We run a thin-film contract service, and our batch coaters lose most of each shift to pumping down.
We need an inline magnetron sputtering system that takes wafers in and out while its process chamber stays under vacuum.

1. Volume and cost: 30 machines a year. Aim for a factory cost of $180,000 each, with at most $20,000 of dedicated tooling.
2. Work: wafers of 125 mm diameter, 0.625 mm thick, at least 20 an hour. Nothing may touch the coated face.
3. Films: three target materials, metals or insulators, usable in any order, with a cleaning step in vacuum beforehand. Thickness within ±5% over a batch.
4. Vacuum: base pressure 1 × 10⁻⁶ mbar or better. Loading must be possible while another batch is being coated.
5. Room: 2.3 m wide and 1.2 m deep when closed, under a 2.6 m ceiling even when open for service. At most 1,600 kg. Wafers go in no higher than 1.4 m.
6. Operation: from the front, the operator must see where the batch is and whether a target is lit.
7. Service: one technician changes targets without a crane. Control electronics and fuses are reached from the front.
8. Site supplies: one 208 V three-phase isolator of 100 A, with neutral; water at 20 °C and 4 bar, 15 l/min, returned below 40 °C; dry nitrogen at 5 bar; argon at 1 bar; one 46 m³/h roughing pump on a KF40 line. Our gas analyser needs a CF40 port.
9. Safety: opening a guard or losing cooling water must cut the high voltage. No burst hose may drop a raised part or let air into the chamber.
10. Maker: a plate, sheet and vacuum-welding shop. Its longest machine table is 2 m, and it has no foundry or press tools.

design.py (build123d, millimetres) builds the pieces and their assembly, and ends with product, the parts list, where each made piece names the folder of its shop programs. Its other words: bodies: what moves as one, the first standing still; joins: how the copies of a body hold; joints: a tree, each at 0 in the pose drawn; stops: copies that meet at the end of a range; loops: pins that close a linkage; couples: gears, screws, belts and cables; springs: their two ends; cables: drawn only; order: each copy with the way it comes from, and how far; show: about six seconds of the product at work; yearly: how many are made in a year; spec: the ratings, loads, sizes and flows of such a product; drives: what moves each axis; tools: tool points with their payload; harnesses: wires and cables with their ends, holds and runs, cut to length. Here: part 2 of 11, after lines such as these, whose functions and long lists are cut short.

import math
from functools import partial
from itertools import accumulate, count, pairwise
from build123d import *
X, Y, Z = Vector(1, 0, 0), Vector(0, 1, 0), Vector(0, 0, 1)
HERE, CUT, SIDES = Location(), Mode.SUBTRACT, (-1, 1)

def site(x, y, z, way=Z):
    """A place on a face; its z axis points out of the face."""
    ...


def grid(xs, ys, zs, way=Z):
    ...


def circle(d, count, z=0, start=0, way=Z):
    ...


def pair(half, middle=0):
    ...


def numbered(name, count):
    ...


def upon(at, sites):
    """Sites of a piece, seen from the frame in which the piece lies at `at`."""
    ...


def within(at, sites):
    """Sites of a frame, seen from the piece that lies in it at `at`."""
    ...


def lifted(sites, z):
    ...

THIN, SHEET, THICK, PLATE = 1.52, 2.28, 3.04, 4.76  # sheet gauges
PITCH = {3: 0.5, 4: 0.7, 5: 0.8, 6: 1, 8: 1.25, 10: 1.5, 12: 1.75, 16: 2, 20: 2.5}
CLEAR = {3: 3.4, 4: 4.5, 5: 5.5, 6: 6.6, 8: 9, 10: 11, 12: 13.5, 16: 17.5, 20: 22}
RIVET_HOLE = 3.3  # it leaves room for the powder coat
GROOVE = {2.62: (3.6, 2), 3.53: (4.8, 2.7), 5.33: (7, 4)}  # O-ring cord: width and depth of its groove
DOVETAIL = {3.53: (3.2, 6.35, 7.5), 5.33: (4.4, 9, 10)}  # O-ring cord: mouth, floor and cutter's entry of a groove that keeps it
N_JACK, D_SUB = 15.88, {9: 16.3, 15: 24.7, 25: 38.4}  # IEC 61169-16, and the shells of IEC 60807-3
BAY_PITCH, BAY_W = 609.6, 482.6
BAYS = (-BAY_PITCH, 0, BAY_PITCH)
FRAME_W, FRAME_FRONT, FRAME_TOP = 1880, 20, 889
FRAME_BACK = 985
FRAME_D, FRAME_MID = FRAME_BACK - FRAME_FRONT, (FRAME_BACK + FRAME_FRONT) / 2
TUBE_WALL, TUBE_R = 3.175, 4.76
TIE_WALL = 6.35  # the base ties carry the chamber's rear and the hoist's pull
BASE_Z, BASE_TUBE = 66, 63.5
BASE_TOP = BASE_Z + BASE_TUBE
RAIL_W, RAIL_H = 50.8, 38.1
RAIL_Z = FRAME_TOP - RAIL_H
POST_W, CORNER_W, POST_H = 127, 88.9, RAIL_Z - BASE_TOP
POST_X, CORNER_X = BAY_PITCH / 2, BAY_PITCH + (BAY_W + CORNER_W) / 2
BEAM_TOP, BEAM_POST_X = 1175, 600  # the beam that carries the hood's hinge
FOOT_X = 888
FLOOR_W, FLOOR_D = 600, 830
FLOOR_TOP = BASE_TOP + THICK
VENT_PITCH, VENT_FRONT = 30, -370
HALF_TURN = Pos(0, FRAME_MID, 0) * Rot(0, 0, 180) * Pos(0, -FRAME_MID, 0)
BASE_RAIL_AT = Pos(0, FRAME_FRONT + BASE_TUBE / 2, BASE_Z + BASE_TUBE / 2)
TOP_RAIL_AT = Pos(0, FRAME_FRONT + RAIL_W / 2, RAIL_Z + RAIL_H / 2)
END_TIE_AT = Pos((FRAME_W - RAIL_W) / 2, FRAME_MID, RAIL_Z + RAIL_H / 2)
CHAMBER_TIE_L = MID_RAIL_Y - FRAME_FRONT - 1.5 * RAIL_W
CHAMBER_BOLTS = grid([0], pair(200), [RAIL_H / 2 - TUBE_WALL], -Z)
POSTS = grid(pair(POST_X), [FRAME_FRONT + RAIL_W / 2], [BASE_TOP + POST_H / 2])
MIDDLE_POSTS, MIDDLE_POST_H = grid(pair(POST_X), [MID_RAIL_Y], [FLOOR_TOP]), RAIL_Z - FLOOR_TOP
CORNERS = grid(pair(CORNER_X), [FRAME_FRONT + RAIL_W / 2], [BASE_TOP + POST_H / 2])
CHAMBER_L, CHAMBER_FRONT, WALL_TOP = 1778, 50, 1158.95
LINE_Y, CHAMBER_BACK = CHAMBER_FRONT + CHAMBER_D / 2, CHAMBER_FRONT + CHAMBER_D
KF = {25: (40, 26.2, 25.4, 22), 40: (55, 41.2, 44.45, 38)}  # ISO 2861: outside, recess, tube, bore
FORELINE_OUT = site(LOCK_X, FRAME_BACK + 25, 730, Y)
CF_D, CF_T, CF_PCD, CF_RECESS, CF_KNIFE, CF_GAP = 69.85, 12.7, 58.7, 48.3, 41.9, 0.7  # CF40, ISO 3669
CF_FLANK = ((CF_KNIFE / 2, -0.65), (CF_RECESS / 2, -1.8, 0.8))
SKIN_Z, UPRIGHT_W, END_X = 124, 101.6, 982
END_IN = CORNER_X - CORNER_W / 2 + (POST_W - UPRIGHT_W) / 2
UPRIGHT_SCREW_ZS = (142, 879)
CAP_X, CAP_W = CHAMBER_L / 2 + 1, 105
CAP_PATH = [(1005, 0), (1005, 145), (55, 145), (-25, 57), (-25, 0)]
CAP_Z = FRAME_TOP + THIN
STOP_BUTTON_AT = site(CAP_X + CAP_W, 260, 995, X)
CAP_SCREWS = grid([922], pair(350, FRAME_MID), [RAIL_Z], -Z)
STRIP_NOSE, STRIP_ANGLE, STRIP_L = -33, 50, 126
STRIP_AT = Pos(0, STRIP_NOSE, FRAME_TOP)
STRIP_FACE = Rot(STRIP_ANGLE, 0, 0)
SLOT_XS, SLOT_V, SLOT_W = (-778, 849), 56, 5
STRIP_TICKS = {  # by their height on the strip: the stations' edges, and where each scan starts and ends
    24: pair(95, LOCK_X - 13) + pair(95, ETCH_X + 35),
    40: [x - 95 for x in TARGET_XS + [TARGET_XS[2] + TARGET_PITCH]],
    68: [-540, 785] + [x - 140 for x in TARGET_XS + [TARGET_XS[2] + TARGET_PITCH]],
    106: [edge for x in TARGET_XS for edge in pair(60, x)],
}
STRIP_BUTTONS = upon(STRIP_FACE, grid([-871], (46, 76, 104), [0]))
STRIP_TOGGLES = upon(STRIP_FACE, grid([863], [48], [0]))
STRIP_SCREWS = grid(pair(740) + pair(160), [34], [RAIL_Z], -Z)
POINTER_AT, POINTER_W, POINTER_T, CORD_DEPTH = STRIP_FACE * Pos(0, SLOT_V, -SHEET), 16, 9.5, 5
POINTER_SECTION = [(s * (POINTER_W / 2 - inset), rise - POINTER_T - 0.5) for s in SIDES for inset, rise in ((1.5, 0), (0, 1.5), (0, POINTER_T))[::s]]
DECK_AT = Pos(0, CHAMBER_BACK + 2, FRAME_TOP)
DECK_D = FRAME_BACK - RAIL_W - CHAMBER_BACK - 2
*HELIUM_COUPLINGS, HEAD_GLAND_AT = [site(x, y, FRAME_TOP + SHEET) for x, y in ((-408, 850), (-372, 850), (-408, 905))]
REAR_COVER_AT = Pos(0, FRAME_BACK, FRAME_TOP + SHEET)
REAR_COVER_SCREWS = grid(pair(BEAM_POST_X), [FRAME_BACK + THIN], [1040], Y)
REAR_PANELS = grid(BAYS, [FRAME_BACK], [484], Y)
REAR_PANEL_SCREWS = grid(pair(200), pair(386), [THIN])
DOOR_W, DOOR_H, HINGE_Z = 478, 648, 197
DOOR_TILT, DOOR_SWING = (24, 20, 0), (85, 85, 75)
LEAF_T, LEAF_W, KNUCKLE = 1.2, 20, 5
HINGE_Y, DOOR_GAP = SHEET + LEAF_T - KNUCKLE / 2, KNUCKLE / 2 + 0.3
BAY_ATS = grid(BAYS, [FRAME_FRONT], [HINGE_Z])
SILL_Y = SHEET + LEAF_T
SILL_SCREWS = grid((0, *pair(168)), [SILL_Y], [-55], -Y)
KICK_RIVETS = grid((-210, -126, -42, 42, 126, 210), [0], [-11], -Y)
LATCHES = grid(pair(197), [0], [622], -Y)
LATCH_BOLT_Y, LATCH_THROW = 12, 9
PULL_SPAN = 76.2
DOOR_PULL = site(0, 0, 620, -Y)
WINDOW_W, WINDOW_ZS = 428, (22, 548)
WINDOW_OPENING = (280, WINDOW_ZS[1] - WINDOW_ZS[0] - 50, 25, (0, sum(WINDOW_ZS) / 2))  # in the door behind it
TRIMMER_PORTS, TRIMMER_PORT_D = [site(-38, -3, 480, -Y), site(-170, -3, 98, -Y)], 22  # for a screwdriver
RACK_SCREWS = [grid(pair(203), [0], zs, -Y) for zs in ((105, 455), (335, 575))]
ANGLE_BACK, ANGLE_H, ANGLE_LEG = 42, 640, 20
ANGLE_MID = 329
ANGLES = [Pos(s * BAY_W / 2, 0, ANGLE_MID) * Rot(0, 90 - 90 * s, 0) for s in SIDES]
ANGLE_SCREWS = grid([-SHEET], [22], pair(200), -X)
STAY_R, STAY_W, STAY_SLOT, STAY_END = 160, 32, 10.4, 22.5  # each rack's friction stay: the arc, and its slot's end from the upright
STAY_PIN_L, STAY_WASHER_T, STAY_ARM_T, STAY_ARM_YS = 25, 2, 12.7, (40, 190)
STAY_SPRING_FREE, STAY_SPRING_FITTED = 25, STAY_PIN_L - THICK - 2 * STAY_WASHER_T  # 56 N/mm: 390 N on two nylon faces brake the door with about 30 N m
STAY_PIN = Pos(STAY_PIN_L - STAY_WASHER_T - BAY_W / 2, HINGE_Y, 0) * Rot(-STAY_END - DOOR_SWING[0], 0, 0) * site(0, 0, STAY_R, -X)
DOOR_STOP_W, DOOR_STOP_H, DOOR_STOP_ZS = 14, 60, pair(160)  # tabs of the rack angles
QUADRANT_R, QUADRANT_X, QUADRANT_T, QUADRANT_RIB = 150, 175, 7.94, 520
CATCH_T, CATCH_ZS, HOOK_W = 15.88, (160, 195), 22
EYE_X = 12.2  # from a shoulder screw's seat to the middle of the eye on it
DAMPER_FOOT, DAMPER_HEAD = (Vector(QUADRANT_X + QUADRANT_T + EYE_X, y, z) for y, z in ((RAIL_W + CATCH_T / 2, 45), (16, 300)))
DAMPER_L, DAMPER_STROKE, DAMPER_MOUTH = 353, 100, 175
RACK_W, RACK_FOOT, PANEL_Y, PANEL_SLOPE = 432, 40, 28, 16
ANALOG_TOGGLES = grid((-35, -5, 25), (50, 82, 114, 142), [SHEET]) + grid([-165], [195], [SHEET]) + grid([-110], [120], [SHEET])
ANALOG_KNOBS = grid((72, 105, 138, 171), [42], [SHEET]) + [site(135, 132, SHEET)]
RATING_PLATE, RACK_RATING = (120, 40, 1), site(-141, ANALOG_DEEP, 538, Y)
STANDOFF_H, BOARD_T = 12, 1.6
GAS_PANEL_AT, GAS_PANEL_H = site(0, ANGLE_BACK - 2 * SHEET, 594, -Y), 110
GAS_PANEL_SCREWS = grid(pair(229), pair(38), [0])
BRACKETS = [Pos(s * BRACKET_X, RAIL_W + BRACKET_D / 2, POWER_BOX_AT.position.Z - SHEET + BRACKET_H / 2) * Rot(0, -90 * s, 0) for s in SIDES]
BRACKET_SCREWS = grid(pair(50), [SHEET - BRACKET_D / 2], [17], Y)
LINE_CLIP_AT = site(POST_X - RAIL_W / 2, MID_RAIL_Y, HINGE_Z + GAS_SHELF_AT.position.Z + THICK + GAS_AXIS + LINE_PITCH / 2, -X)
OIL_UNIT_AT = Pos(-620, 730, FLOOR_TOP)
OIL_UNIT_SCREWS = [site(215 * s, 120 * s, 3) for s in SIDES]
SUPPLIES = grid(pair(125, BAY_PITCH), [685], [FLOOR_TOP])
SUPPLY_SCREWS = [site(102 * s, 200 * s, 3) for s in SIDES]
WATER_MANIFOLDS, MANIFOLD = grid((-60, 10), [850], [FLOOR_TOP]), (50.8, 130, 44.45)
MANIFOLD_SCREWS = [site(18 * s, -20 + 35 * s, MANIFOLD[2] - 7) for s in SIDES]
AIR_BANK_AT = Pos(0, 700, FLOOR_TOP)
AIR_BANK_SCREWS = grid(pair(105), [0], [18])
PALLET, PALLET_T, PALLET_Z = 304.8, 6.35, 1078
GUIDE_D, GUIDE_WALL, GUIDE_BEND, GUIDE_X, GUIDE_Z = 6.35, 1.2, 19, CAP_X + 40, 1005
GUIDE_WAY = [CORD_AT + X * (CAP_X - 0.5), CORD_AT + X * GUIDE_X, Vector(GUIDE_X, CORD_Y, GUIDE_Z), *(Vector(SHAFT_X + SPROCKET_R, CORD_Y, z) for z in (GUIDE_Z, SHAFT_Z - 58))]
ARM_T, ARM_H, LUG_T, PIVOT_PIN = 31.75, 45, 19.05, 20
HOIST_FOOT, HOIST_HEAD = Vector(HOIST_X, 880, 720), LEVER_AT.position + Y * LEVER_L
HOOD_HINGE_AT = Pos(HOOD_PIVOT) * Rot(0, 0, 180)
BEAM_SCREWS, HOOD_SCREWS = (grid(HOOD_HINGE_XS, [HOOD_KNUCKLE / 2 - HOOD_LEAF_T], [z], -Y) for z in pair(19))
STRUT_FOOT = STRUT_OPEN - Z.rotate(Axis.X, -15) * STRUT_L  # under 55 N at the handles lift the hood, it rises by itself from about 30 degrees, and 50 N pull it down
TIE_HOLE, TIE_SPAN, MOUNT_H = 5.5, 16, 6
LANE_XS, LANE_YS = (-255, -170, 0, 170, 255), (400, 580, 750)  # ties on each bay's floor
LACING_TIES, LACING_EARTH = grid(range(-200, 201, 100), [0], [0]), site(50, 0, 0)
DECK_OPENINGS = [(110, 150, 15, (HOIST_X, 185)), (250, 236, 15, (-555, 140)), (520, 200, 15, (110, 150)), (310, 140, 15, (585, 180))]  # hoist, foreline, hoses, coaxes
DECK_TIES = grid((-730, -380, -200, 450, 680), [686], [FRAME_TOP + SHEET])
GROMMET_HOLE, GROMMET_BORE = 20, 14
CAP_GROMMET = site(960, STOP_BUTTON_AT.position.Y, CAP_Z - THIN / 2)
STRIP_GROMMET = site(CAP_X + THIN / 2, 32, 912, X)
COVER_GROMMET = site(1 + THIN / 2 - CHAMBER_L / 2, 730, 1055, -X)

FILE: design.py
# The boards' connectors, pin 1 first; no two on a board take the same plug, and each socket of the analog rack has the pins of its header
AIR_COILS = ["LOCK_GATE", "MAIN_GATE", "THROTTLE", "VENT", "LOCK_REGEN", "LOCK_ROUGH", "MAIN_ROUGH", "MAIN_REGEN", *numbered("GAS", 3), *numbered("TO_RING", 3)]  # the three TO_RING coils are spare
OIL_COILS = [f"{ram}_{way}" for ram in ("ELEVATOR", "ETCH", "LID") for way in ("UP", "DOWN")] + ["OIL_PUMP", "SEAL_PRESSURE"]
POWER_COILS = [*numbered("TARGET", 3), "TO_ETCH", "DC_ON", "RF_ON"]
BUS_OUT, BUS_IN = ["SCK", "MOSI", *numbered("CS", 8), "RUN", "SCAN_LEFT", "SCAN_RIGHT"], ["MISO", "ENC_A", "ENC_B"]
PINS = {
    "power": ["+24V", "GND"],
    "bus": [net for line in (*BUS_OUT, *BUS_IN, "VIDEO", *["GND"] * 8) for net in (line, "GND")],
    "keys": ["+5V", "SDA", "SCL", "GND"],
    "well": ["RESET", "DIAGNOSTIC", *numbered("KEY", 3), "LAMP", "+24V", "GND"],
    "valves": [*AIR_COILS, "+24V", "+24V", "GUARDS", "COOLED"],
    "lifts": [*OIL_COILS, "+24V", *numbered("HEIGHT", 7), "GND", "+24V", "DOOR_SHUT", "GND"],
    "generators": [*POWER_COILS, "+24V", "SAFE", "DC_SET", "RF_SET", "DC_VOLTS", "DC_AMPS", "RF_WATTS", *["GND"] * 3],
    "scan": ["SCAN+", "SCAN-", "+5V", "GND", "ENC_A", "ENC_B", "+24V", *numbered("SCAN_END", 2), *numbered("JOG", 5)],
    "flows": [*numbered("MANUAL", 3), *numbered("FLOW_SET", 3), *numbered("FLOW", 3), "+24V", "GND", "GND"],
    "gauges": ["ION", "PROCESS", "COOLED", "SAFE", "+24V", "+24V", "GND", "GND"],
    "hood": ["VIDEO", "GND", "LOCK_ION", "LOCK_VACUUM", "GUARDS", "+24V", "+24V", "GND", "DOOR_SHUT", "+24V"],
    "gas steps": [*numbered("STEP", 18), *["GND"] * 4],
    "toggles": [*numbered("TOGGLE", 2 * len(ANALOG_TOGGLES)), "GND", "GND"],
    "knobs": [*numbered("KNOB", len(ANALOG_KNOBS)), "+2V5", *numbered("METER", 2), "GND", "GND"],
    "couple": ["COUPLE+", "COUPLE-"],
}
HEADERS = {name: f"J{k + 1}" for k, name in enumerate(PINS)}  # the same reference on every board

# Materials and finishes
STEEL, SHEET_STEEL, STAINLESS, PIN_STEEL = "mild steel S235", "steel DC01", "stainless steel 304", "stainless steel 17-4PH"
ALUMINIUM, SHEET_ALUMINIUM, COPPER, BRASS = "aluminium 6061-T6", "aluminium 5052-H32", "copper OFHC", "brass C360"
BLACK, CREAM, GREY, SLATE, GOLD = "#202226 paint", "#e6e5d8 paint", "#56575b paint", "#6f727c paint", "brass"


# ---------------------------------------------------------------- features, used inside BuildPart
def block(xs, ys, zs, mode=Mode.ADD, at=HERE):
    with Locations(at * Pos(sum(xs) / 2, sum(ys) / 2, sum(zs) / 2)):
        Box(*(abs(b - a) for a, b in (xs, ys, zs)), mode=mode)


def rods(sites, d, zs, mode=Mode.ADD):
    with Locations(*lifted(sites, sum(zs) / 2)):
        Cylinder(d / 2, abs(zs[1] - zs[0]), mode=mode)


def rod(d, zs, mode=Mode.ADD, at=HERE):
    rods([at], d, zs, mode)


def drill(sites, d, depth, start=0):
    """Holes into the faces that the sites lie on, from `start` to `depth` under them."""
    rods(sites, d, (-depth, -start), CUT)


def countersink(sites, d, depth):
    """Clearance holes for ISO 10642 screws."""
    with Locations(*lifted(sites, -0.31 * d)):
        Cone(d / 2 + 0.05, 1.12 * d + 0.05, 0.62 * d, mode=CUT)
    drill(sites, CLEAR[d], depth)


def slab(sketch, zs, mode=Mode.ADD, at=HERE):
    extrude(at * Pos(0, 0, min(zs)) * sketch, amount=abs(zs[1] - zs[0]), dir=Plane(at).z_dir, mode=mode)


def turned(profile, mode=Mode.ADD, at=HERE):
    """A body of revolution from (radius, z) corners."""
    revolve(at * (Plane.XZ * outline(profile)), Axis(at.position, Plane(at).z_dir), mode=mode)


def outline(corners):
    """A polygon; a third number rounds that corner."""
    with BuildSketch() as sketch:
        Polygon(*[c[:2] for c in corners], align=None)
        for x, y, r in (c for c in corners if len(c) > 2 and c[2]):
            fillet(sketch.vertices().sort_by_distance((x, y, 0))[0], r)
    return sketch.sketch


def oblong(w, h, r=0, at=(0, 0)):
    with BuildSketch() as sketch:
        with Locations(at):
            RectangleRounded(w, h, r) if r else Rectangle(w, h)
    return sketch.sketch


def hexagon(flats):
    with BuildSketch() as sketch:
        RegularPolygon(flats / 2, 6, major_radius=False)
    return sketch.sketch


def band(w, h, r, width):
    """A closed band whose middle line is a rounded rectangle."""
    with BuildSketch() as sketch:
        RectangleRounded(w + width, h + width, r + width / 2)
        RectangleRounded(w - width, h - width, r - width / 2, mode=CUT)
    return sketch.sketch


def lane(corners, r, width):
    """A channel with round ends along a line of bends."""
    path = bent_line(corners, r)
    with BuildSketch() as sketch:
        SlotArc(path, width)
    return sketch.sketch


def stud(d, shoulder, tip, pitch=None):
    """Corners of a turned threaded end from its shoulder outward: relief, thread and lead-in."""
    pitch, way = pitch or PITCH[d], math.copysign(1, tip - shoulder)
    root, relief = d / 2 - 0.75 * pitch, shoulder + way * 2 * pitch
    return [(root, shoulder), (root, relief), (d / 2, relief), (d / 2, tip - way * 0.75 * pitch), (root, tip)]


SIDE_VIEW, FRONT_VIEW = site(0, 0, 0, X), site(0, 0, 0, -Y)  # sketches in (y, z) along +x, and in (x, z) along -y


def fold_faces(path, t):
    """Corners of both faces of a sheet that lies to the left of a path; the inside radius is one thickness, in plate one and a half."""
    r = t if t < 3 else 1.5 * t
    points = [Vector(*p) for p in path]
    normals = [Z.cross((b - a).normalized()) for a, b in zip(points, points[1:])]
    near, far = [], []
    for p, a, b in zip(points, normals[:1] + normals, normals + normals[-1:]):
        q, turn = p + (a + b) * (t / (1 + a.dot(b))), a.cross(b).Z
        radii = (r + t, r) if turn > 1e-6 else (r, r + t) if turn < -1e-6 else (0, 0)
        near.append((p.X, p.Y, radii[0]))
        far.append((q.X, q.Y, radii[1]))
    return near, far


def fold(path, t):
    near, far = fold_faces(path, t)
    return outline(near + far[::-1])


def pan(w, h, t, legs):
    """A sheet on z = 0 with flanges folded up at -x, +x, -y and +y; a leg of 0 is left flat."""
    for size, other, own, cross, view in ((w, h, legs[:2], legs[:1:-1], FRONT_VIEW), (h, w, legs[2:], legs[:2], SIDE_VIEW)):
        path = [(-size / 2, own[0])] * bool(own[0]) + [(-size / 2, 0), (size / 2, 0)] + [(size / 2, own[1])] * bool(own[1])
        slab(fold(path, t), (-other / 2 + 2.5 * t * bool(cross[0]), other / 2 - 2.5 * t * bool(cross[1])), at=view)


def box_tube(w, h, length, view=HERE, wall=TUBE_WALL):
    slab(band(w - wall, h - wall, TUBE_R - TUBE_WALL + wall / 2, wall), pair(length / 2), at=view)


def groove(at, size, cord):
    """An O-ring's groove in a face; size is the middle diameter, or (width, length, corner radius)."""
    width, depth = GROOVE[cord]
    if isinstance(size, tuple):
        slab(band(*size, width), (-depth, 0), CUT, at)
    else:
        inner, outer = pair(width / 2, size / 2)
        turned([(inner, 0), (inner, -depth), (outer, -depth), (outer, 0)], CUT, at)


def dovetail(at, size, cord):
    """The groove that keeps an O-ring in a face that opens."""
    path, depth = oblong(*size).wire(), GROOVE[cord][1]
    mouth, floor, entry = (width / 2 for width in DOVETAIL[cord])
    section = Plane.XZ * Pos(size[0] / 2, 0) * outline([(-mouth, 0), (-floor, -depth), (floor, -depth), (mouth, 0)])
    sweep(at * section, at * path, mode=CUT)
    drill([at * Pos(-size[0] / 2, 0, 0)], 2 * entry, depth)  # where the cutter enters


def knife_edge(at):
    """The recess and knife of a CF40 face."""
    turned([(0, 0), (0, -1.2), (CF_KNIFE / 2 - 0.3, -1.2), *CF_FLANK, (CF_RECESS / 2, 0)], CUT, at)


def kf_port(size, length, at=HERE):
    """A KF flange with its face on z = 0 and its tube behind."""
    outside, recess, tube, bore = (d / 2 for d in KF[size])
    back = 3 + (outside - tube) * math.tan(math.radians(15))
    turned([(bore, -2.5), (recess, -2.5), (recess, 0), (outside, 0), (outside, -3), (tube, -back), (tube, -length), (bore, -length)], at=at)


def bent_line(points, r):
    with BuildLine() as line:
        FilletPolyline(*points, radius=r)
    return line.wire()


def pipe(path, d, bore=0):
    with BuildSketch() as section:
        Circle(d / 2)
        if bore:
            Circle(bore / 2, mode=CUT)
    sweep(Plane(path @ 0, z_dir=path % 0) * section.sketch, path)


def pull_screws(pulls, span, t):
    """Where each bow handle is held from behind its wall."""
    return [at * s for at in pulls for s in grid(pair(span / 2), [0], [-t], -Z)]


def tie_holes(sites, t):
    drill([at * s for at in sites for s in circle(TIE_SPAN, 4)], TIE_HOLE, t)


def barbs(width, t, length):
    """Two sprung wedges that catch behind a sheet, on a body that is pushed through it from above."""
    slab(outline([(-width / 2 - 0.5, -t), (-width / 2, -t - 4), (width / 2, -t - 4), (width / 2 + 0.5, -t)]), pair(length / 2), at=SIDE_VIEW)


def d_sub(sites, pins):
    for at in sites:
        slab(oblong(D_SUB[pins], 7.9, 2), (-7, 0), at=at)


def mains_socket(at):
    """IEC 60320 C14; the earth pin is the longest."""
    slab(oblong(25.2, 17.2, 1), (-17, 0), CUT, at)
    for x, y, top in ((-7, -2, -4), (0, 2, -1), (7, -2, -4)):
        block(pair(1, x), pair(2, y), (-17, top), at=at)


def board_holes(size):
    return grid((0, *pair(size[0] / 2 - 6)), pair(size[1] / 2 - 6), [0])


# ---------------------------------------------------------------- the list of pieces
PIECES, SHAPES = {}, {}


def enter(name, shape, entry):
    PIECES[name], SHAPES[name] = entry, shape
    return name


def name_of(make):
    return make.__name__.removeprefix("make_").replace("_", " ").capitalize()


def made(material, finish, **more):
    def listed(make):
        enter(name_of(make), make, {"folder": make.__name__.removeprefix("make_"), "material": material, "finish": finish, **more})
        return make

    return listed


def bought(what, material, finish, grams=None, name=None, **more):
    def listed(make):
        enter(name or name_of(make), make, {"bought": what, "material": material, "finish": finish, **({"grams": grams} if grams else {}), **more})
        return make

    return listed


def thread(d, zs, male=False, pitch=None, sites=(HERE,)):
    ends = [[[round(v, 3) for v in (s * Pos(0, 0, z)).position] for z in zs] for s in sites]
    return [{"male": male, "d": d, "pitch": pitch or PITCH[d], "from": a, "to": b} for a, b in ends]


def pipe_thread(size, length, male=False, sites=(HERE,)):
    return thread(size[0], (0, -length), male, size[1], sites)


# ---------------------------------------------------------------- standard parts
CAP_HEADS = {3: (5.5, 2.5), 4: (7, 3), 5: (8.5, 4), 6: (10, 5), 8: (13, 6), 10: (16, 8), 12: (18, 10)}  # head, key
PAN_HEADS = {2.9: (5.6, 2.4), 3: (5.6, 2.4), 4: (8, 3.1), 5: (9.5, 3.7)}  # diameter, height
HEX_HEADS = {16: (24, 10), 20: (30, 12.5)}  # flats, height


def make_cap_screw(d, length):
    head, key = CAP_HEADS[d]
    with BuildPart() as screw:
        turned([(0, -length), (d / 2, -length), (d / 2, 0), (head / 2, 0), (head / 2, 0.9 * d), (head / 2 - 0.1 * d, d), (0, d)])
        slab(hexagon(key), (0.45 * d, d), CUT)
    return screw.part


def make_pan_screw(d, length):
    head, high = PAN_HEADS[d]
    with BuildPart() as screw:
        turned([(0, -length), (d / 2, -length), (d / 2, 0), (head / 2, 0), (head / 2, high, 0.55 * high), (0, high)])
        for turn in (0, 90):
            block(pair(0.27 * head), pair(0.1 * d), (0.4 * high, high), CUT, Rot(0, 0, turn))
    return screw.part


def make_flat_screw(d, length):
    with BuildPart() as screw:
        turned([(0, -length), (d / 2, -length), (d / 2, -0.62 * d), (1.12 * d, 0), (0, 0)])
        slab(hexagon(0.6 * d), (-0.45 * d, 0), CUT)
    return screw.part


def make_hex_bolt(d, length):
    flats, high = HEX_HEADS[d]
    with BuildPart() as bolt:
        slab(hexagon(flats), (0, high))
        turned([(0, 0), (0.6 * flats, 0), (0.6 * flats, high - 2), (0.48 * flats, high), (0, high)], Mode.INTERSECT)
        rod(d, (-length, 0))
    return bolt.part


def make_set_screw(d, length):
    with BuildPart() as screw:
        rod(d, (-length, 0))
        slab(hexagon(d / 2), (-d / 2, 0), CUT)
    return screw.part


def vented(make, d, length):
    """Drilled through, so that the blind hole under it is pumped out."""
    with BuildPart() as screw:
        add(make(d, length))
        rod(d / 4, (-length, d), CUT)
    return screw.part


def make_dowel(d, length):
    with BuildPart() as dowel:
        rod(d, (0, length))
        chamfer(dowel.edges().filter_by(GeomType.CIRCLE), d / 12)
    return dowel.part


def make_rivet(d, grip):
    with BuildPart() as rivet:
        turned([(0, d / 2), (0.8 * d, d / 2, 0.45 * d), (0.8 * d, 0), (d / 2, 0), (d / 2, -grip), (0.75 * d, -grip), (0.75 * d, -grip - d / 2), (0, -grip - d / 2)])
    return rivet.part


def make_shoulder_screw(d, length, m, tip):
    with BuildPart() as screw:
        rod(m, (-tip, 0))
        rod(d - 0.04, (0, length))
        rod(1.5 * d, (length, length + 0.7 * d))
        slab(hexagon(d / 2), (length + 0.3 * d, length + 0.7 * d), CUT)
    return screw.part


def make_panel_nut(d):
    with BuildPart() as nut:
        slab(hexagon(d + 3), (0, 2))
        rod(d, (0, 2), CUT)
    return nut.part


def make_o_ring(size, cord):
    with BuildPart() as ring:
        if isinstance(size, tuple):
            pipe(oblong(*size).wire(), cord)
        else:
            Torus(size / 2, cord / 2)
    return ring.part


def standard(name, norm, make, d, length, prefix="M", grade=""):
    size = f"{prefix}{d}x{length:g}"
    return enter(f"{name} {size}", partial(make, d, length), {"bought": f"{norm} {size} {grade}".strip(), "finish": "stainless"})


cap_screw = partial(standard, "Cap screw", "ISO4762", make_cap_screw)
pan_screw = partial(standard, "Pan screw", "ISO7045", make_pan_screw)
flat_screw = partial(standard, "Flat screw", "ISO10642", make_flat_screw)
vented_screw = partial(standard, "Vented screw", "ISO4762", partial(vented, make_cap_screw))
vented_flat_screw = partial(standard, "Vented flat screw", "ISO10642", partial(vented, make_flat_screw), grade="A4-80")
hex_bolt = partial(standard, "Hex bolt", "ISO4017", make_hex_bolt)
set_screw = partial(standard, "Set screw", "ISO4026", make_set_screw)
tapping_screw = partial(standard, "Tapping screw", "TAPPING", make_pan_screw, 2.9, prefix="")
dowel = partial(standard, "Dowel", "ISO2338", make_dowel, prefix="")
rivet = partial(standard, "Rivet", "RIVET", make_rivet, prefix="")


def shoulder_screw(d, length, m, tip):
    entry = {"bought": f"shoulder screw ISO 7379 {d} x {length}, M{m}", "material": STAINLESS, "finish": "stainless", "threads": thread(m, (0, -tip), True)}
    return enter(f"Shoulder screw {d}x{length}", partial(make_shoulder_screw, d, length, m, tip), entry)


def hardened_dowel(d, length):
    entry = {"bought": f"dowel pin ISO 8734 {d} m6 x {length}, hardened and ground", "material": "stainless steel 440C", "finish": "stainless"}
    return enter(f"Hardened dowel {d}x{length}", partial(make_dowel, d, length), entry)


def panel_nut(d, pitch):
    entry = {"bought": f"panel nut M{d} x {pitch}", "material": "brass", "finish": "nickel", "threads": thread(d, (0, 2), pitch=pitch)}
    return enter(f"Panel nut M{d}", partial(make_panel_nut, d), entry)


def o_ring(size, cord):
    if isinstance(size, tuple):
        name, what = f"Loop seal {size[0]:.0f}x{size[1]:.0f}", f"O-ring cord {cord}, FKM, vulcanised to a loop {size[0]:.0f} x {size[1]:.0f}"
    else:
        name, what = f"O-ring {size - cord:.0f}x{cord}", f"ORING {size - cord:.1f}x{cord}"
    return enter(name, partial(make_o_ring, size, cord), {"bought": what, "material": "rubber FKM", "finish": "black rubber"})


def make_pull(span, high, d):
    """A bow handle with a tapped hole in each foot."""
    with BuildPart() as pull:
        add(make_bow(span, high, d, 0))
        rods(grid(pair(span / 2), [0], [0]), 4, (0, 10), CUT)
    return pull.part


def pull(name, finish, span, high, d):
    tapped = thread(4, (0, 10), sites=grid(pair(span / 2), [0], [0]))
    return enter(name, partial(make_pull, span, high, d), {"bought": f"bow handle {span} centres, M4, {finish}", "material": "steel", "finish": finish, "threads": tapped})


def make_bow(span, high, d, leg):
    with BuildPart() as bow:
        pipe(bent_line([(-span / 2, 0, -leg), (-span / 2, 0, high), (span / 2, 0, high), (span / 2, 0, -leg)], 1.4 * d), d)
    return bow.part


def bow(name, span, high, d, leg):
    return enter(name, partial(make_bow, span, high, d, leg), {"bought": f"bow handle with plain legs, {span} centres, rod {d}", "material": STAINLESS, "finish": "chrome"})


@bought("STANDOFF M3x12", "steel", "zinc steel")
def make_standoff():
    with BuildPart() as standoff:
        rod(4.2, (0, STANDOFF_H))
        rod(3, (0, STANDOFF_H), CUT)
    return standoff.part


@bought("self-clinching snap-top standoff, 12 high, for a 3.2 hole in a 1.6 board", "aluminium", "aluminium")
def make_snap_standoff():
    top = STANDOFF_H + BOARD_T + 0.1
    with BuildPart() as standoff:
        turned([(0, 0), (2.1, 0), (2.1, STANDOFF_H), (1.55, STANDOFF_H), (1.55, top), (1.95, top), (1.2, top + 2.5), (0, top + 2.5)])
        block(pair(0.5), pair(3), (STANDOFF_H - 4, top + 2.5), CUT)
    return standoff.part


@bought("rating plate 120 x 40, engraving laminate, self-adhesive", "ABS", "#1d4a80 plastic")
def make_rating_plate():
    with BuildPart() as plate:
        slab(oblong(*RATING_PLATE), (0, 1.6))
        chamfer(plate.edges().group_by(Axis.Z)[-1], 0.8)
    return plate.part


# ---------------------------------------------------------------- frame
def rear_panel_screws():
    return [at * s for at in REAR_PANELS for s in REAR_PANEL_SCREWS]


def base_rail():
    box_tube(BASE_TUBE, BASE_TUBE, FRAME_W, SIDE_VIEW)
    rods(grid(pair(FOOT_X), [0], [0]), 25.5, pair(BASE_TUBE / 2), CUT)


@made(STEEL, BLACK)
def make_front_base_rail():
    with BuildPart() as rail:
        base_rail()
    return rail.part


@made(STEEL, BLACK)
def make_rear_base_rail():
    with BuildPart() as rail:
        base_rail()
        drill(within(HALF_TURN * BASE_RAIL_AT, rear_panel_screws()), 5, 8)
    return rail.part


@made(STEEL, BLACK)
def make_base_tie():
    with BuildPart() as tie:
        box_tube(BASE_TUBE, BASE_TUBE, FRAME_D - 2 * BASE_TUBE, FRONT_VIEW, TIE_WALL)
        drill([site(0, 0, -BASE_TUBE / 2, -Z)], 5, 8)  # vent
    return tie.part


@made(STEEL, BLACK, threads=thread(16, (-BASE_TUBE / 2, 0)))
def make_foot_bush():
    with BuildPart() as bush:
        rod(25.4, pair(BASE_TUBE / 2))
        rod(16, pair(BASE_TUBE / 2), CUT)
        rod(CLEAR[16], (0, BASE_TUBE / 2), CUT)
    return bush.part


def post(width, at):
    """Posts are drilled alike on both sides, for the rack angles and the bay brackets."""
    box_tube(width, RAIL_W, POST_H)
    screws = [a * s for a in ANGLES for s in ANGLE_SCREWS] + [b * s for b in BRACKETS for s in BRACKET_SCREWS]
    for s in within(at, upon(BAY_ATS[2], screws)):
        (x, y, z), way = s.position, Plane(s).z_dir
        if abs(x) < width:
            drill([s, site(-x, y, z, Vector(-way.X, way.Y, way.Z))], 4, 8)


@made(STEEL, BLACK)
def make_bay_post():
    with BuildPart() as piece:
        post(POST_W, POSTS[1])
        drill(within(POSTS[1], [site(POST_X, FRAME_FRONT, UPRIGHT_SCREW_ZS[0], -Y)]), 4, 8)
    return piece.part


@made(STEEL, BLACK)
def make_corner_post():
    with BuildPart() as piece:
        post(CORNER_W, CORNERS[1])
    return piece.part


@made(STEEL, BLACK)
def make_middle_post():
    """It stands under the chamber's rear edge, and takes the hoist's pull down to the base tie and back to the rear post."""
    with BuildPart() as piece:
        box_tube(RAIL_W, RAIL_W, MIDDLE_POST_H, Pos(0, 0, MIDDLE_POST_H / 2))
        drill(within(MIDDLE_POSTS[1], [LINE_CLIP_AT]), 4, 12)
    return piece.part


@made(STEEL, BLACK)
def make_front_top_rail():
    with BuildPart() as rail:
        box_tube(RAIL_W, RAIL_H, FRAME_W, SIDE_VIEW)
        drill(within(TOP_RAIL_AT, STRIP_SCREWS), CLEAR[4], RAIL_H)
        drill(within(TOP_RAIL_AT, grid(pair(POST_X), [FRAME_FRONT], UPRIGHT_SCREW_ZS[1:], -Y)), 4, 8)
        bolts = grid([x + s.position.X for x in BAYS for s in LATCHES], [FRAME_FRONT + LATCH_BOLT_Y], [RAIL_Z], -Z)
        drill(within(TOP_RAIL_AT, bolts), 7, 8)
    return rail.part


@made(STEEL, BLACK)
def make_rear_top_rail():
    with BuildPart() as rail:
        box_tube(RAIL_W, RAIL_H, FRAME_W, SIDE_VIEW)
        drill(within(HALF_TURN * TOP_RAIL_AT, rear_panel_screws()), 5, 8)
    return rail.part


@made(STEEL, BLACK)
def make_middle_rail():
    with BuildPart() as rail:
        box_tube(RAIL_W, RAIL_H, FRAME_W - 2 * RAIL_W, SIDE_VIEW)
    return rail.part


@made(STEEL, BLACK)
def make_end_tie():
    with BuildPart() as tie:
        box_tube(RAIL_W, RAIL_H, FRAME_D - 2 * RAIL_W, FRONT_VIEW)
        drill(within(END_TIE_AT, CAP_SCREWS), CLEAR[6], RAIL_H)
    return tie.part


@made(STEEL, BLACK)
def make_chamber_tie():
    with BuildPart() as tie:
        box_tube(RAIL_W, RAIL_H, CHAMBER_TIE_L, FRONT_VIEW)
        drill(CHAMBER_BOLTS, CLEAR[10], TUBE_WALL)
        rods(CHAMBER_BOLTS, 18, (0, RAIL_H), CUT)
    return tie.part


@made(STEEL, BLACK)
def make_beam_post():
    high = BEAM_TOP - RAIL_H - FRAME_TOP
    with BuildPart() as piece:
        box_tube(RAIL_W, RAIL_W, high, Pos(0, 0, high / 2))
        drill(within(Pos(BEAM_POST_X, FRAME_BACK - RAIL_W / 2, FRAME_TOP), REAR_COVER_SCREWS), 5, 8)
    return piece.part


BEAM_AT = Pos(0, FRAME_BACK - RAIL_W / 2, BEAM_TOP - RAIL_H / 2)


@made(STEEL, BLACK)
def make_hood_beam():
    with BuildPart() as beam:
        box_tube(RAIL_W, RAIL_H, CHAMBER_L, SIDE_VIEW)  # the scan motor passes 13 under it
        drill(within(BEAM_AT, upon(HOOD_HINGE_AT, BEAM_SCREWS)), 4, 8)
    return beam.part


@made(STEEL, BLACK)
def make_sill_bar():
    with BuildPart() as bar:
        block(pair(DOOR_W / 2), (0, 6.35), (0, 50.8))  # it backs the sill up to the hinge
        drill(within(Pos(0, SILL_Y + SHEET, BASE_TOP - HINGE_Z), SILL_SCREWS), 4, 12)
    return bar.part

@made(STEEL, BLACK)
def make_quadrant_stop():
    """On the back of a post: its upper arm catches the right door's quadrant, its lower one takes the damper."""
    post, back, (low, high), (_, _, eye) = BAY_W / 2, BAY_W / 2 + 30, CATCH_ZS, DAMPER_FOOT
    near = DAMPER_FOOT.X + EYE_X
    with BuildPart() as stop:
        corners = [(back, eye - 15, 3), (back, high, 3), (QUADRANT_X - 4, high, 3), (QUADRANT_X - 4, low, 3), (post, low, 8), (post, eye + 15, 8), (near, eye + 15, 3), (near, eye - 15, 3)]
        slab(outline(corners), pair(CATCH_T / 2), at=FRONT_VIEW)
        drill([site(near, 0, eye, -X)], 8, 16)
    return stop.part


@made(STEEL, BLACK)
def make_bay_floor():
    """One plate serves all three bays; the field of holes lets cooling air in."""
    units = [(0, [OIL_UNIT_AT], OIL_UNIT_SCREWS), (1, WATER_MANIFOLDS, MANIFOLD_SCREWS), (1, [AIR_BANK_AT], AIR_BANK_SCREWS), (2, SUPPLIES, SUPPLY_SCREWS)]
    with BuildPart() as floor:
        slab(oblong(FLOOR_W, FLOOR_D, 3), (-THICK, 0))
        drill(grid([VENT_PITCH * k for k in range(-7, 8)], [VENT_FRONT + VENT_PITCH * k for k in range(8)], [0]), 12, THICK)
        slab(oblong(460, 60, 10, (0, -FLOOR_D / 2)), (-THICK, 0), CUT)  # the cords' slack hangs here
        tie_holes(grid(LANE_XS, [y - FRAME_MID for y in LANE_YS], [0]), THICK)
        for bay, places, screws in units:
            drill(within(Pos(BAYS[bay], FRAME_MID, FLOOR_TOP), [at * s for at in places for s in screws]), 6, 50)
    return floor.part


@made(STEEL, BLACK)
def make_lacing_bar():
    """The cables climb to the deck along these, and the frame is earthed at them."""
    with BuildPart() as bar:
        block(pair(BAY_W / 2), pair(20), (-PLATE, 0))
        tie_holes(LACING_TIES, PLATE)
        drill([LACING_EARTH], 6, PLATE)
    return bar.part


@made(STEEL, BLACK)
def make_hoist_lug():
    reach = FRAME_BACK - RAIL_W - HOIST_FOOT.Y
    with BuildPart() as lug:
        slab(outline([(reach, -150), (reach, 26), (-26, 26, 24), (-26, -26, 20)]), pair(LUG_T / 2), at=SIDE_VIEW)
        rod(PIVOT_PIN, pair(LUG_T / 2), CUT, SIDE_VIEW)
    return lug.part


@made(STEEL, BLACK)
def make_strut_lug():
    back, foot = FRAME_BACK - 6 - STRUT_FOOT.Y, FRAME_TOP - STRUT_FOOT.Z
    with BuildPart() as lug:
        slab(outline([(back - 39, foot), (back, foot), (back, 14, 10), (-14, 14, 12), (-14, -14, 10)]), (-9.53, 0), at=SIDE_VIEW)
        drill([SIDE_VIEW], 8, 9.53)
    return lug.part


@bought("ISO4035 M16", STEEL, "zinc steel")
def make_foot_nut():
    with BuildPart() as nut:
        slab(hexagon(24), (0, 8))
        rod(16, (0, 8), CUT)
    return nut.part


@bought("ribbed plug for 63.5 square tube", "LDPE", "black plastic")
def make_tube_plug():
    inside = BASE_TUBE - 2 * TUBE_WALL
    with BuildPart() as plug:
        slab(oblong(BASE_TUBE, BASE_TUBE, TUBE_R), (0, 3))
        slab(band(inside - 3, inside - 3, 3, 3), (-16, 0))
    return plug.part


# ---------------------------------------------------------------- cabinet skin
SKIN_H = FRAME_TOP - SKIN_Z
UPRIGHTS = grid(pair(POST_X), [0], [SKIN_Z + SKIN_H / 2], Y)
UPRIGHT_SCREWS = grid(pair(POST_X), [0], UPRIGHT_SCREW_ZS, -Y)
END_PANEL_AT = Pos(END_X, FRAME_MID, FRAME_TOP)


@made(SHEET_STEEL, CREAM)
def make_upright():
    half = UPRIGHT_W / 2
    with BuildPart() as upright:
        slab(fold([(-half, FRAME_FRONT), (-half, 0), (half, 0), (half, FRAME_FRONT)], THIN), pair(SKIN_H / 2), at=FRONT_VIEW)
        drill(within(UPRIGHTS[0], UPRIGHT_SCREWS), CLEAR[4], THIN)
    return upright.part


@bought("spacer sleeve 8 x 4.5 x 18.5", "aluminium", "aluminium")
def make_upright_spacer():
    with BuildPart() as spacer:
        rod(8, (-FRAME_FRONT, -THIN))
        drill([HERE], CLEAR[4], FRAME_FRONT)
    return spacer.part


@made(SHEET_STEEL, CREAM)
def make_end_panel():
    edge, frame = END_IN - END_X, FRAME_D / 2
    with BuildPart() as panel:
        slab(fold([(edge, -frame), (edge, -FRAME_MID), (0, -FRAME_MID), (0, FRAME_MID), (edge, FRAME_MID), (edge, frame)], THIN), (-SKIN_H, 0))
        block((-THIN, 0), pair(423), (-4, 0), CUT)  # reliefs beside the flange that it hangs by
        slab(fold([(0, -10), (0, THIN), (-80, THIN)], THIN), pair(420), at=FRONT_VIEW)
        drill(within(END_PANEL_AT, CAP_SCREWS), 8, 50)
        rods(within(END_PANEL_AT, [CAP_GROMMET]), GROMMET_HOLE, pair(THIN), CUT)
    return panel.part


@made(SHEET_STEEL, CREAM)
def make_end_cap():
    with BuildPart() as cap:
        slab(fold(CAP_PATH, THIN), pair(CAP_W / 2), at=SIDE_VIEW)
    return cap.part


@made(SHEET_STEEL, CREAM)
def make_cap_cheek():
    with BuildPart() as cheek:
        slab(outline(fold_faces(CAP_PATH, THIN)[1]), pair(THIN / 2), at=SIDE_VIEW)
    return cheek.part


@made(SHEET_STEEL, CREAM)
def make_button_cheek():
    """The right cap's outer cheek."""
    with BuildPart() as cheek:
        add(make_cap_cheek())
        rods(within(Pos(CAP_X + CAP_W, 0, CAP_Z), [STOP_BUTTON_AT]), 22.3, pair(THIN), CUT)  # IEC 60947-5-1
    return cheek.part


@made(SHEET_STEEL, CREAM)
def make_inner_cap_cheek():
    """Its slots take the cord's guide on the right, and the cord's reel on the left."""
    with BuildPart() as cheek:
        add(make_cap_cheek())
        for p in GUIDE_WAY[1:3]:
            rod(GUIDE_D + 0.15, pair(THIN), CUT, site(0, p.Y, p.Z - CAP_Z, X))
            block(pair(THIN), pair((GUIDE_D + 0.15) / 2, p.Y), (0, p.Z - CAP_Z), CUT)
        rods(within(Pos(CAP_X, 0, CAP_Z), [STRIP_GROMMET]), GROMMET_HOLE, pair(SHEET), CUT)
    return cheek.part


@made(STAINLESS, "stainless")
def make_cord_guide():
    """It leads the pointer's cord round the chamber's end to the drum."""
    with BuildPart() as guide:
        pipe(bent_line(GUIDE_WAY, GUIDE_BEND), GUIDE_D, GUIDE_D - 2 * GUIDE_WALL)
    return guide.part


@bought("spring reel 3 N, 2 m of coated steel cord, M6 outlet", "ABS and steel", "black plastic", 45, threads=thread(6, (0, 5), True, 0.75))
def make_cord_reel():
    """It draws the pointer back to the left."""
    with BuildPart() as reel:
        rod(48, pair(8), at=site(18, 0, -30, Y))
        turned([(0, -30), (6, -30), (6, 0), (3, 0), (3, 5), (0.8, 5), (0.8, -5), (0, -5)])
    return reel.part


@bought("emergency stop button 22 mm, mushroom 40, twist to release, two breaking contacts 6 A 250 V", "plastic", "#c0281e plastic", 60, threads=thread(22, (0, -12), True, 1))
def make_stop_button():
    with BuildPart() as button:
        turned([(0, -44), (10.5, -44), (10.5, -12), (11, -12), (11, 0), (15, 0), (15, 10), (10, 12), (10, 18), (20, 20), (20, 29, 5), (0, 32)])
    return button.part


@made(STEEL, CREAM)
def make_cap_foot():
    with BuildPart() as foot:
        block(pair(CAP_W / 2 - THIN), pair(20), (0, THICK))
        rod(6, (0, THICK), CUT, Pos(CAP_SCREWS[0].position.X - CAP_X - CAP_W / 2, 0, 0))
    return foot.part


@made(SHEET_ALUMINIUM, SLATE)
def make_station_strip():
    top = (STRIP_FACE * Pos(0, STRIP_L, 0)).position
    with BuildPart() as strip:
        slab(fold([(top.Y, top.Z), (0, 0), (78, 0)], SHEET), pair(CHAMBER_L / 2), at=SIDE_VIEW)
        block(SLOT_XS, pair(SLOT_W / 2, SLOT_V), (-SHEET, 0), CUT, STRIP_FACE)
        with Locations(*[STRIP_FACE * Pos(x, v, 0) for v, xs in STRIP_TICKS.items() for x in xs]):
            Box(1, 12, 0.6, mode=CUT)
        drill(STRIP_BUTTONS + STRIP_TOGGLES, 6.2, SHEET)
        drill(within(STRIP_AT, STRIP_SCREWS), 4, RAIL_H + SHEET)
    return strip.part


@made(SHEET_ALUMINIUM, BLACK)
def make_pointer_track():
    half, deep = POINTER_W / 2 + 0.3 + THIN, POINTER_T + 0.5 + THIN
    with BuildPart() as track:
        slab(fold([(-half, 0), (-half, -deep), (half, -deep), (half, 0)], THIN), (SLOT_XS[0] - 2, SLOT_XS[1] + 2), at=SIDE_VIEW)
    return track.part


@made("acetal (POM)", "white plastic")
def make_pointer():
    """As long as the pallet whose place it shows."""
    with BuildPart() as pointer:
        slab(outline(POINTER_SECTION), pair(PALLET / 2), at=SIDE_VIEW)
        rods(grid(pair(PALLET / 2 - 6), [0], [-CORD_DEPTH], Y), 2, pair(POINTER_W / 2), CUT)  # for the cord
    return pointer.part


@made(SHEET_STEEL, BLACK)
def make_rear_deck():
    with BuildPart() as deck:
        slab(fold([(DECK_D, -32), (DECK_D, SHEET), (0, SHEET)], SHEET), pair(CHAMBER_L / 2 - 1), at=SIDE_VIEW)
        for opening in DECK_OPENINGS:
            slab(oblong(*opening), (0, SHEET), CUT)
        tie_holes(within(DECK_AT, DECK_TIES), SHEET)
        drill(within(DECK_AT, HELIUM_COUPLINGS + [HEAD_GLAND_AT]), 20.2, SHEET)
    return deck.part


@made(SHEET_STEEL, CREAM)
def make_rear_cover():
    half, front = CHAMBER_L / 2 - 1, CHAMBER_BACK + 2 - FRAME_BACK
    with BuildPart() as cover:
        slab(fold([(half, front), (half, THIN), (-half, THIN), (-half, front)], THIN), (0, BEAM_TOP - RAIL_H - FRAME_TOP - SHEET - 1))
        drill(within(REAR_COVER_AT, REAR_COVER_SCREWS), CLEAR[5], THIN)
        slab(oblong(170, 16, 7), (-5, 0), CUT, *within(REAR_COVER_AT, [site(CAP_X, 700, GUIDE_Z, X)]))  # for the cord's guide
        rods(within(REAR_COVER_AT, [COVER_GROMMET]), GROMMET_HOLE, pair(THIN), CUT)
    return cover.part


@made(SHEET_STEEL, GREY)
def make_rear_panel():
    with BuildPart() as panel:
        with BuildSketch():
            RectangleRounded(502, 800, 3)
            with Locations((0, -130), (0, 120)):
                with GridLocations(130, 18, 3, 7):
                    SlotOverall(110, 6, mode=CUT)  # vents
            with Locations((0, 400)):
                RectangleRounded(360, 226, 28, mode=CUT)  # open below: the panel lifts off over the site's lines
        extrude(amount=THIN)
        drill(REAR_PANEL_SCREWS, CLEAR[5], THIN)
    return panel.part


@made(SHEET_STEEL, GREY)
def make_foreline_panel():
    """The left one of the rear panels; its slot is open above, so that it comes off with the foreline connected."""
    x, y, _ = (REAR_PANELS[0].inverse() * FORELINE_OUT).position
    with BuildPart() as panel:
        add(make_rear_panel())
        slab(oblong(60, 360, 25, (x, y - 150)), (0, THIN), CUT)
    return panel.part


# ---------------------------------------------------------------- bay doors
@made(SHEET_ALUMINIUM, GOLD)
def make_rack_angle():
    panel, back = GAS_PANEL_AT.position.Z - ANGLE_MID, [(0, ANGLE_BACK), (-ANGLE_LEG, ANGLE_BACK)]
    with BuildPart() as angle:
        slab(fold([(0, 10), *back], SHEET), pair(ANGLE_H / 2))
        for z in DOOR_STOP_ZS:
            slab(fold([(-DOOR_STOP_W, SHEET), (0, SHEET), *back], SHEET), pair(DOOR_STOP_H / 2, z))
        drill(ANGLE_SCREWS, CLEAR[4], SHEET)
        x, z, _ = GAS_PANEL_SCREWS[-1].position
        drill(grid([x - BAY_W / 2], [ANGLE_BACK], pair(z, panel) + pair(z, -panel), Y), 4, SHEET)
    return angle.part


@made(SHEET_ALUMINIUM, GOLD)
def make_sill_plate():
    with BuildPart() as sill:
        block(pair(DOOR_W / 2), (SILL_Y, SILL_Y + SHEET), (-65, -4))
        drill(SILL_SCREWS, CLEAR[4], SHEET)
        drill(KICK_RIVETS, RIVET_HOLE, 8)
    return sill.part


@made(SHEET_STEEL, GREY)
def make_kick_strip():
    with BuildPart() as strip:
        block(pair(DOOR_W / 2), (0, SHEET), (-46, -DOOR_GAP))
        drill(KICK_RIVETS, RIVET_HOLE, SHEET)
    return strip.part


def hinge_leaf(length, width, t, knuckle, up):
    """One leaf of a piano hinge along x; the lower one carries the pin."""
    count = 2 * round(length / 80) + 1
    step, back = length / count, knuckle / 2
    block(pair(length / 2), (back - t, back), (0, width if up else -width))
    rod(knuckle, pair(length / 2), at=SIDE_VIEW)
    gaps = grid([(k + 0.5) * step - length / 2 for k in range(0 if up else 1, count, 2)], [0], [0], X)
    rods(gaps, knuckle + 0.6, pair(step / 2 + 0.1), CUT)
    rod(knuckle - 2 * t + 0.1 * up, pair(length / 2), CUT if up else Mode.ADD, SIDE_VIEW)


DOOR_HINGE = "piano hinge 40 x 1.2, 470 long, steel"


@bought(DOOR_HINGE, STEEL, GREY)
def make_door_hinge_fixed_leaf():
    with BuildPart() as leaf:
        hinge_leaf(DOOR_W - 8, LEAF_W, LEAF_T, KNUCKLE, False)
        drill(KICK_RIVETS, RIVET_HOLE, 8, -1)
    return leaf.part


@bought(DOOR_HINGE, STEEL, GREY)
def make_door_hinge_moving_leaf():
    with BuildPart() as leaf:
        hinge_leaf(DOOR_W - 8, LEAF_W, LEAF_T, KNUCKLE, True)
    return leaf.part


def door_sheet():
    block(pair(DOOR_W / 2), (0, SHEET), (DOOR_GAP, DOOR_H))
    for at in LATCHES:
        block(pair(10), pair(21), (-SHEET, 0), CUT, at)
    drill(pull_screws([DOOR_PULL], PULL_SPAN, SHEET), CLEAR[4], SHEET)


@made(SHEET_STEEL, GREY)
def make_left_door():
    with BuildPart() as door:
        door_sheet()
        slab(oblong(*WINDOW_OPENING), (-SHEET, 0), CUT, FRONT_VIEW)
        drill(TRIMMER_PORTS, TRIMMER_PORT_D, 3 + SHEET)
        drill(RACK_SCREWS[0], CLEAR[3], SHEET)
    return door.part


@made(SHEET_STEEL, GREY)
def make_middle_door():
    with BuildPart() as door:
        door_sheet()
        drill(RACK_SCREWS[1], CLEAR[3], SHEET)
    return door.part


@made(SHEET_STEEL, GREY)
def make_right_door():
    with BuildPart() as door:
        door_sheet()
    return door.part


@made("acrylic", "#22262c plastic")
def make_smoked_window():
    with BuildPart() as window:
        block(pair(WINDOW_W / 2), (-3, 0), WINDOW_ZS)
        drill(RACK_SCREWS[0], 4, 0, -3)
        drill(TRIMMER_PORTS, TRIMMER_PORT_D, 3)
    return window.part


LATCH = "flush slide latch 24 x 46, snap-in, sprung"


@bought(LATCH, "zinc", "chrome")
def make_latch_body():
    with BuildPart() as body:
        slab(oblong(24, 44, 2, (0, -1)), (0, 1.5))
        slab(outline([(21, 0), (-21, 0), (-21, -SHEET), (-18.5, -17), (21, -17)]), pair(10), at=SIDE_VIEW)
        slab(outline([(-10.5, -SHEET), (-10, -8), (10, -8), (10.5, -SHEET)]), (4, 14), at=FRONT_VIEW)  # barbs
        block(pair(7), pair(18), (-15.5, 1.5), CUT)
        rod(6.1, (17, 22), CUT, site(0, 0, -LATCH_BOLT_Y, Y))
    return body.part


@bought(LATCH, "zinc", "aluminium")
def make_latch_slide():
    with BuildPart() as slide:
        block(pair(6.9), (LATCH_THROW - 18, 18), (-15.4, 1))
        block(pair(5.5), (8, 16), (-7, 1), CUT)  # finger hold
        rod(6, (18, 38), at=site(0, 0, -LATCH_BOLT_Y, Y))
    return slide.part


@made(STAINLESS, BLACK)
def make_stay_arc():
    """It runs about the hinge from the bay's floor to its left post. The slot's end stops the rack about level."""
    with BuildSketch() as blank:
        Circle(STAY_R + STAY_W / 2)
        Circle(STAY_R - STAY_W / 2, mode=CUT)
        with Locations((ANGLE_BACK, FLOOR_TOP - HINGE_Z)):
            Rectangle(2 * STAY_R, 2 * STAY_R, align=Align.MIN, mode=Mode.INTERSECT)
        with BuildLine(mode=Mode.PRIVATE) as track:
            CenterArc((0, 0), STAY_R, 90 - STAY_END, -DOOR_SWING[0] - 1)
        SlotArc(track.wire(), STAY_SLOT, mode=CUT)
    with BuildPart() as arc:
        slab(blank.sketch, pair(THICK / 2), at=SIDE_VIEW)
    return arc.part


@bought(f"die spring ISO 10243 light duty, hole 20, rod 10, {STAY_SPRING_FREE} long, 56 N/mm", "spring steel", "#2f7a3c paint", 12)
def make_stay_spring():
    """At its fitted length; the gaps between the coils are drawn as grooves."""
    coils, outside = 5, 19.2
    with BuildPart() as spring:
        rod(outside, (0, STAY_SPRING_FITTED))
        rod(10.5, (0, STAY_SPRING_FITTED), CUT)
        with BuildSketch(Plane.XZ):
            with Locations(*[(outside / 2, STAY_SPRING_FITTED * k / coils) for k in range(1, coils)]):
                Rectangle(6, 1.4)
        revolve(axis=Axis.Z, mode=CUT)
    return spring.part


@bought("NYLON M10", "PA6", "white plastic")
def make_friction_washer():
    with BuildPart() as washer:
        rod(20, (0, STAY_WASHER_T))
        rod(10.5, (0, STAY_WASHER_T), CUT)
    return washer.part


@made(ALUMINIUM, GOLD)
def make_stay_arm():
    """Under the rack's left wall; it carries the shoulder screw that runs in the stay's arc."""
    (x, y, z), (front, back) = STAY_PIN.position, STAY_ARM_YS
    with BuildPart() as arm:
        slab(outline([(front, RACK_FOOT), (front, RACK_FOOT - 12, 6), (y - 6, z - 12, 12), (y + 13, z - 12, 12), (back, RACK_FOOT - 12, 6), (back, RACK_FOOT)]), (x, x + STAY_ARM_T), at=SIDE_VIEW)
        drill([STAY_PIN], 8, STAY_ARM_T)
    return arm.part


@made(STEEL, GREY)
def make_door_quadrant():
    """Its hook lies flat on the back of the stop with the door open. It runs on up the door as a rib."""
    opened = Pos(0, HINGE_Y, 0) * Rot(-DOOR_SWING[2], 0, 0) * Pos(0, -HINGE_Y, 0) * SIDE_VIEW
    face, end, far, tip = RAIL_W + CATCH_T, RAIL_W + CATCH_T + HOOK_W, 2 * QUADRANT_R, CATCH_ZS[1] - 5
    with BuildPart() as quadrant:
        rod(2 * QUADRANT_R + 24, pair(QUADRANT_T / 2), at=site(0, HINGE_Y, 0, X))
        rod(2 * QUADRANT_R - 24, pair(QUADRANT_T / 2), CUT, site(0, HINGE_Y, 0, X))
        block(pair(QUADRANT_T), (-far, SHEET), pair(far), CUT)
        block((end, far), pair(far), pair(QUADRANT_T), CUT, opened)
        slab(outline([(face, QUADRANT_R - 20), (end, QUADRANT_R - 20), (end, tip, 10), (face, tip, 2)]), pair(QUADRANT_T / 2), at=opened)
        slab(outline([(SHEET, QUADRANT_R), (28, QUADRANT_R), (28, DAMPER_HEAD.Z + 20), (12, QUADRANT_RIB, 5), (SHEET, QUADRANT_RIB)]), pair(QUADRANT_T / 2), at=SIDE_VIEW)
        rod(8, pair(QUADRANT_T), CUT, site(0, DAMPER_HEAD.Y, DAMPER_HEAD.Z, X))
    return quadrant.part


DAMPER = f"hydraulic damper with eyes 6/15, stroke {DAMPER_STROKE}, length {DAMPER_L}, 800 N, free inward, set to 40 mm/s outward at 400 N"


@bought(DAMPER, STEEL, "black paint")
def make_damper_tube():
    with BuildPart() as tube:
        turned([(0, 20), (7.5, 20, 2), (7.5, DAMPER_MOUTH, 2), (3.03, DAMPER_MOUTH), (3.03, DAMPER_MOUTH - 20), (6.3, DAMPER_MOUTH - 20), (6.3, 30), (0, 30)])
        spring_eye(1)
    return tube.part


@bought(DAMPER, "steel C45", "chrome")
def make_damper_rod():
    piston = DAMPER_MOUTH - 20 - DAMPER_L
    with BuildPart() as piece:
        turned([(0, -20), (3, -20), (3, piston), (6.25, piston), (6.25, piston - 12), (0, piston - 12)])
        spring_eye(-1)
    return piece.part
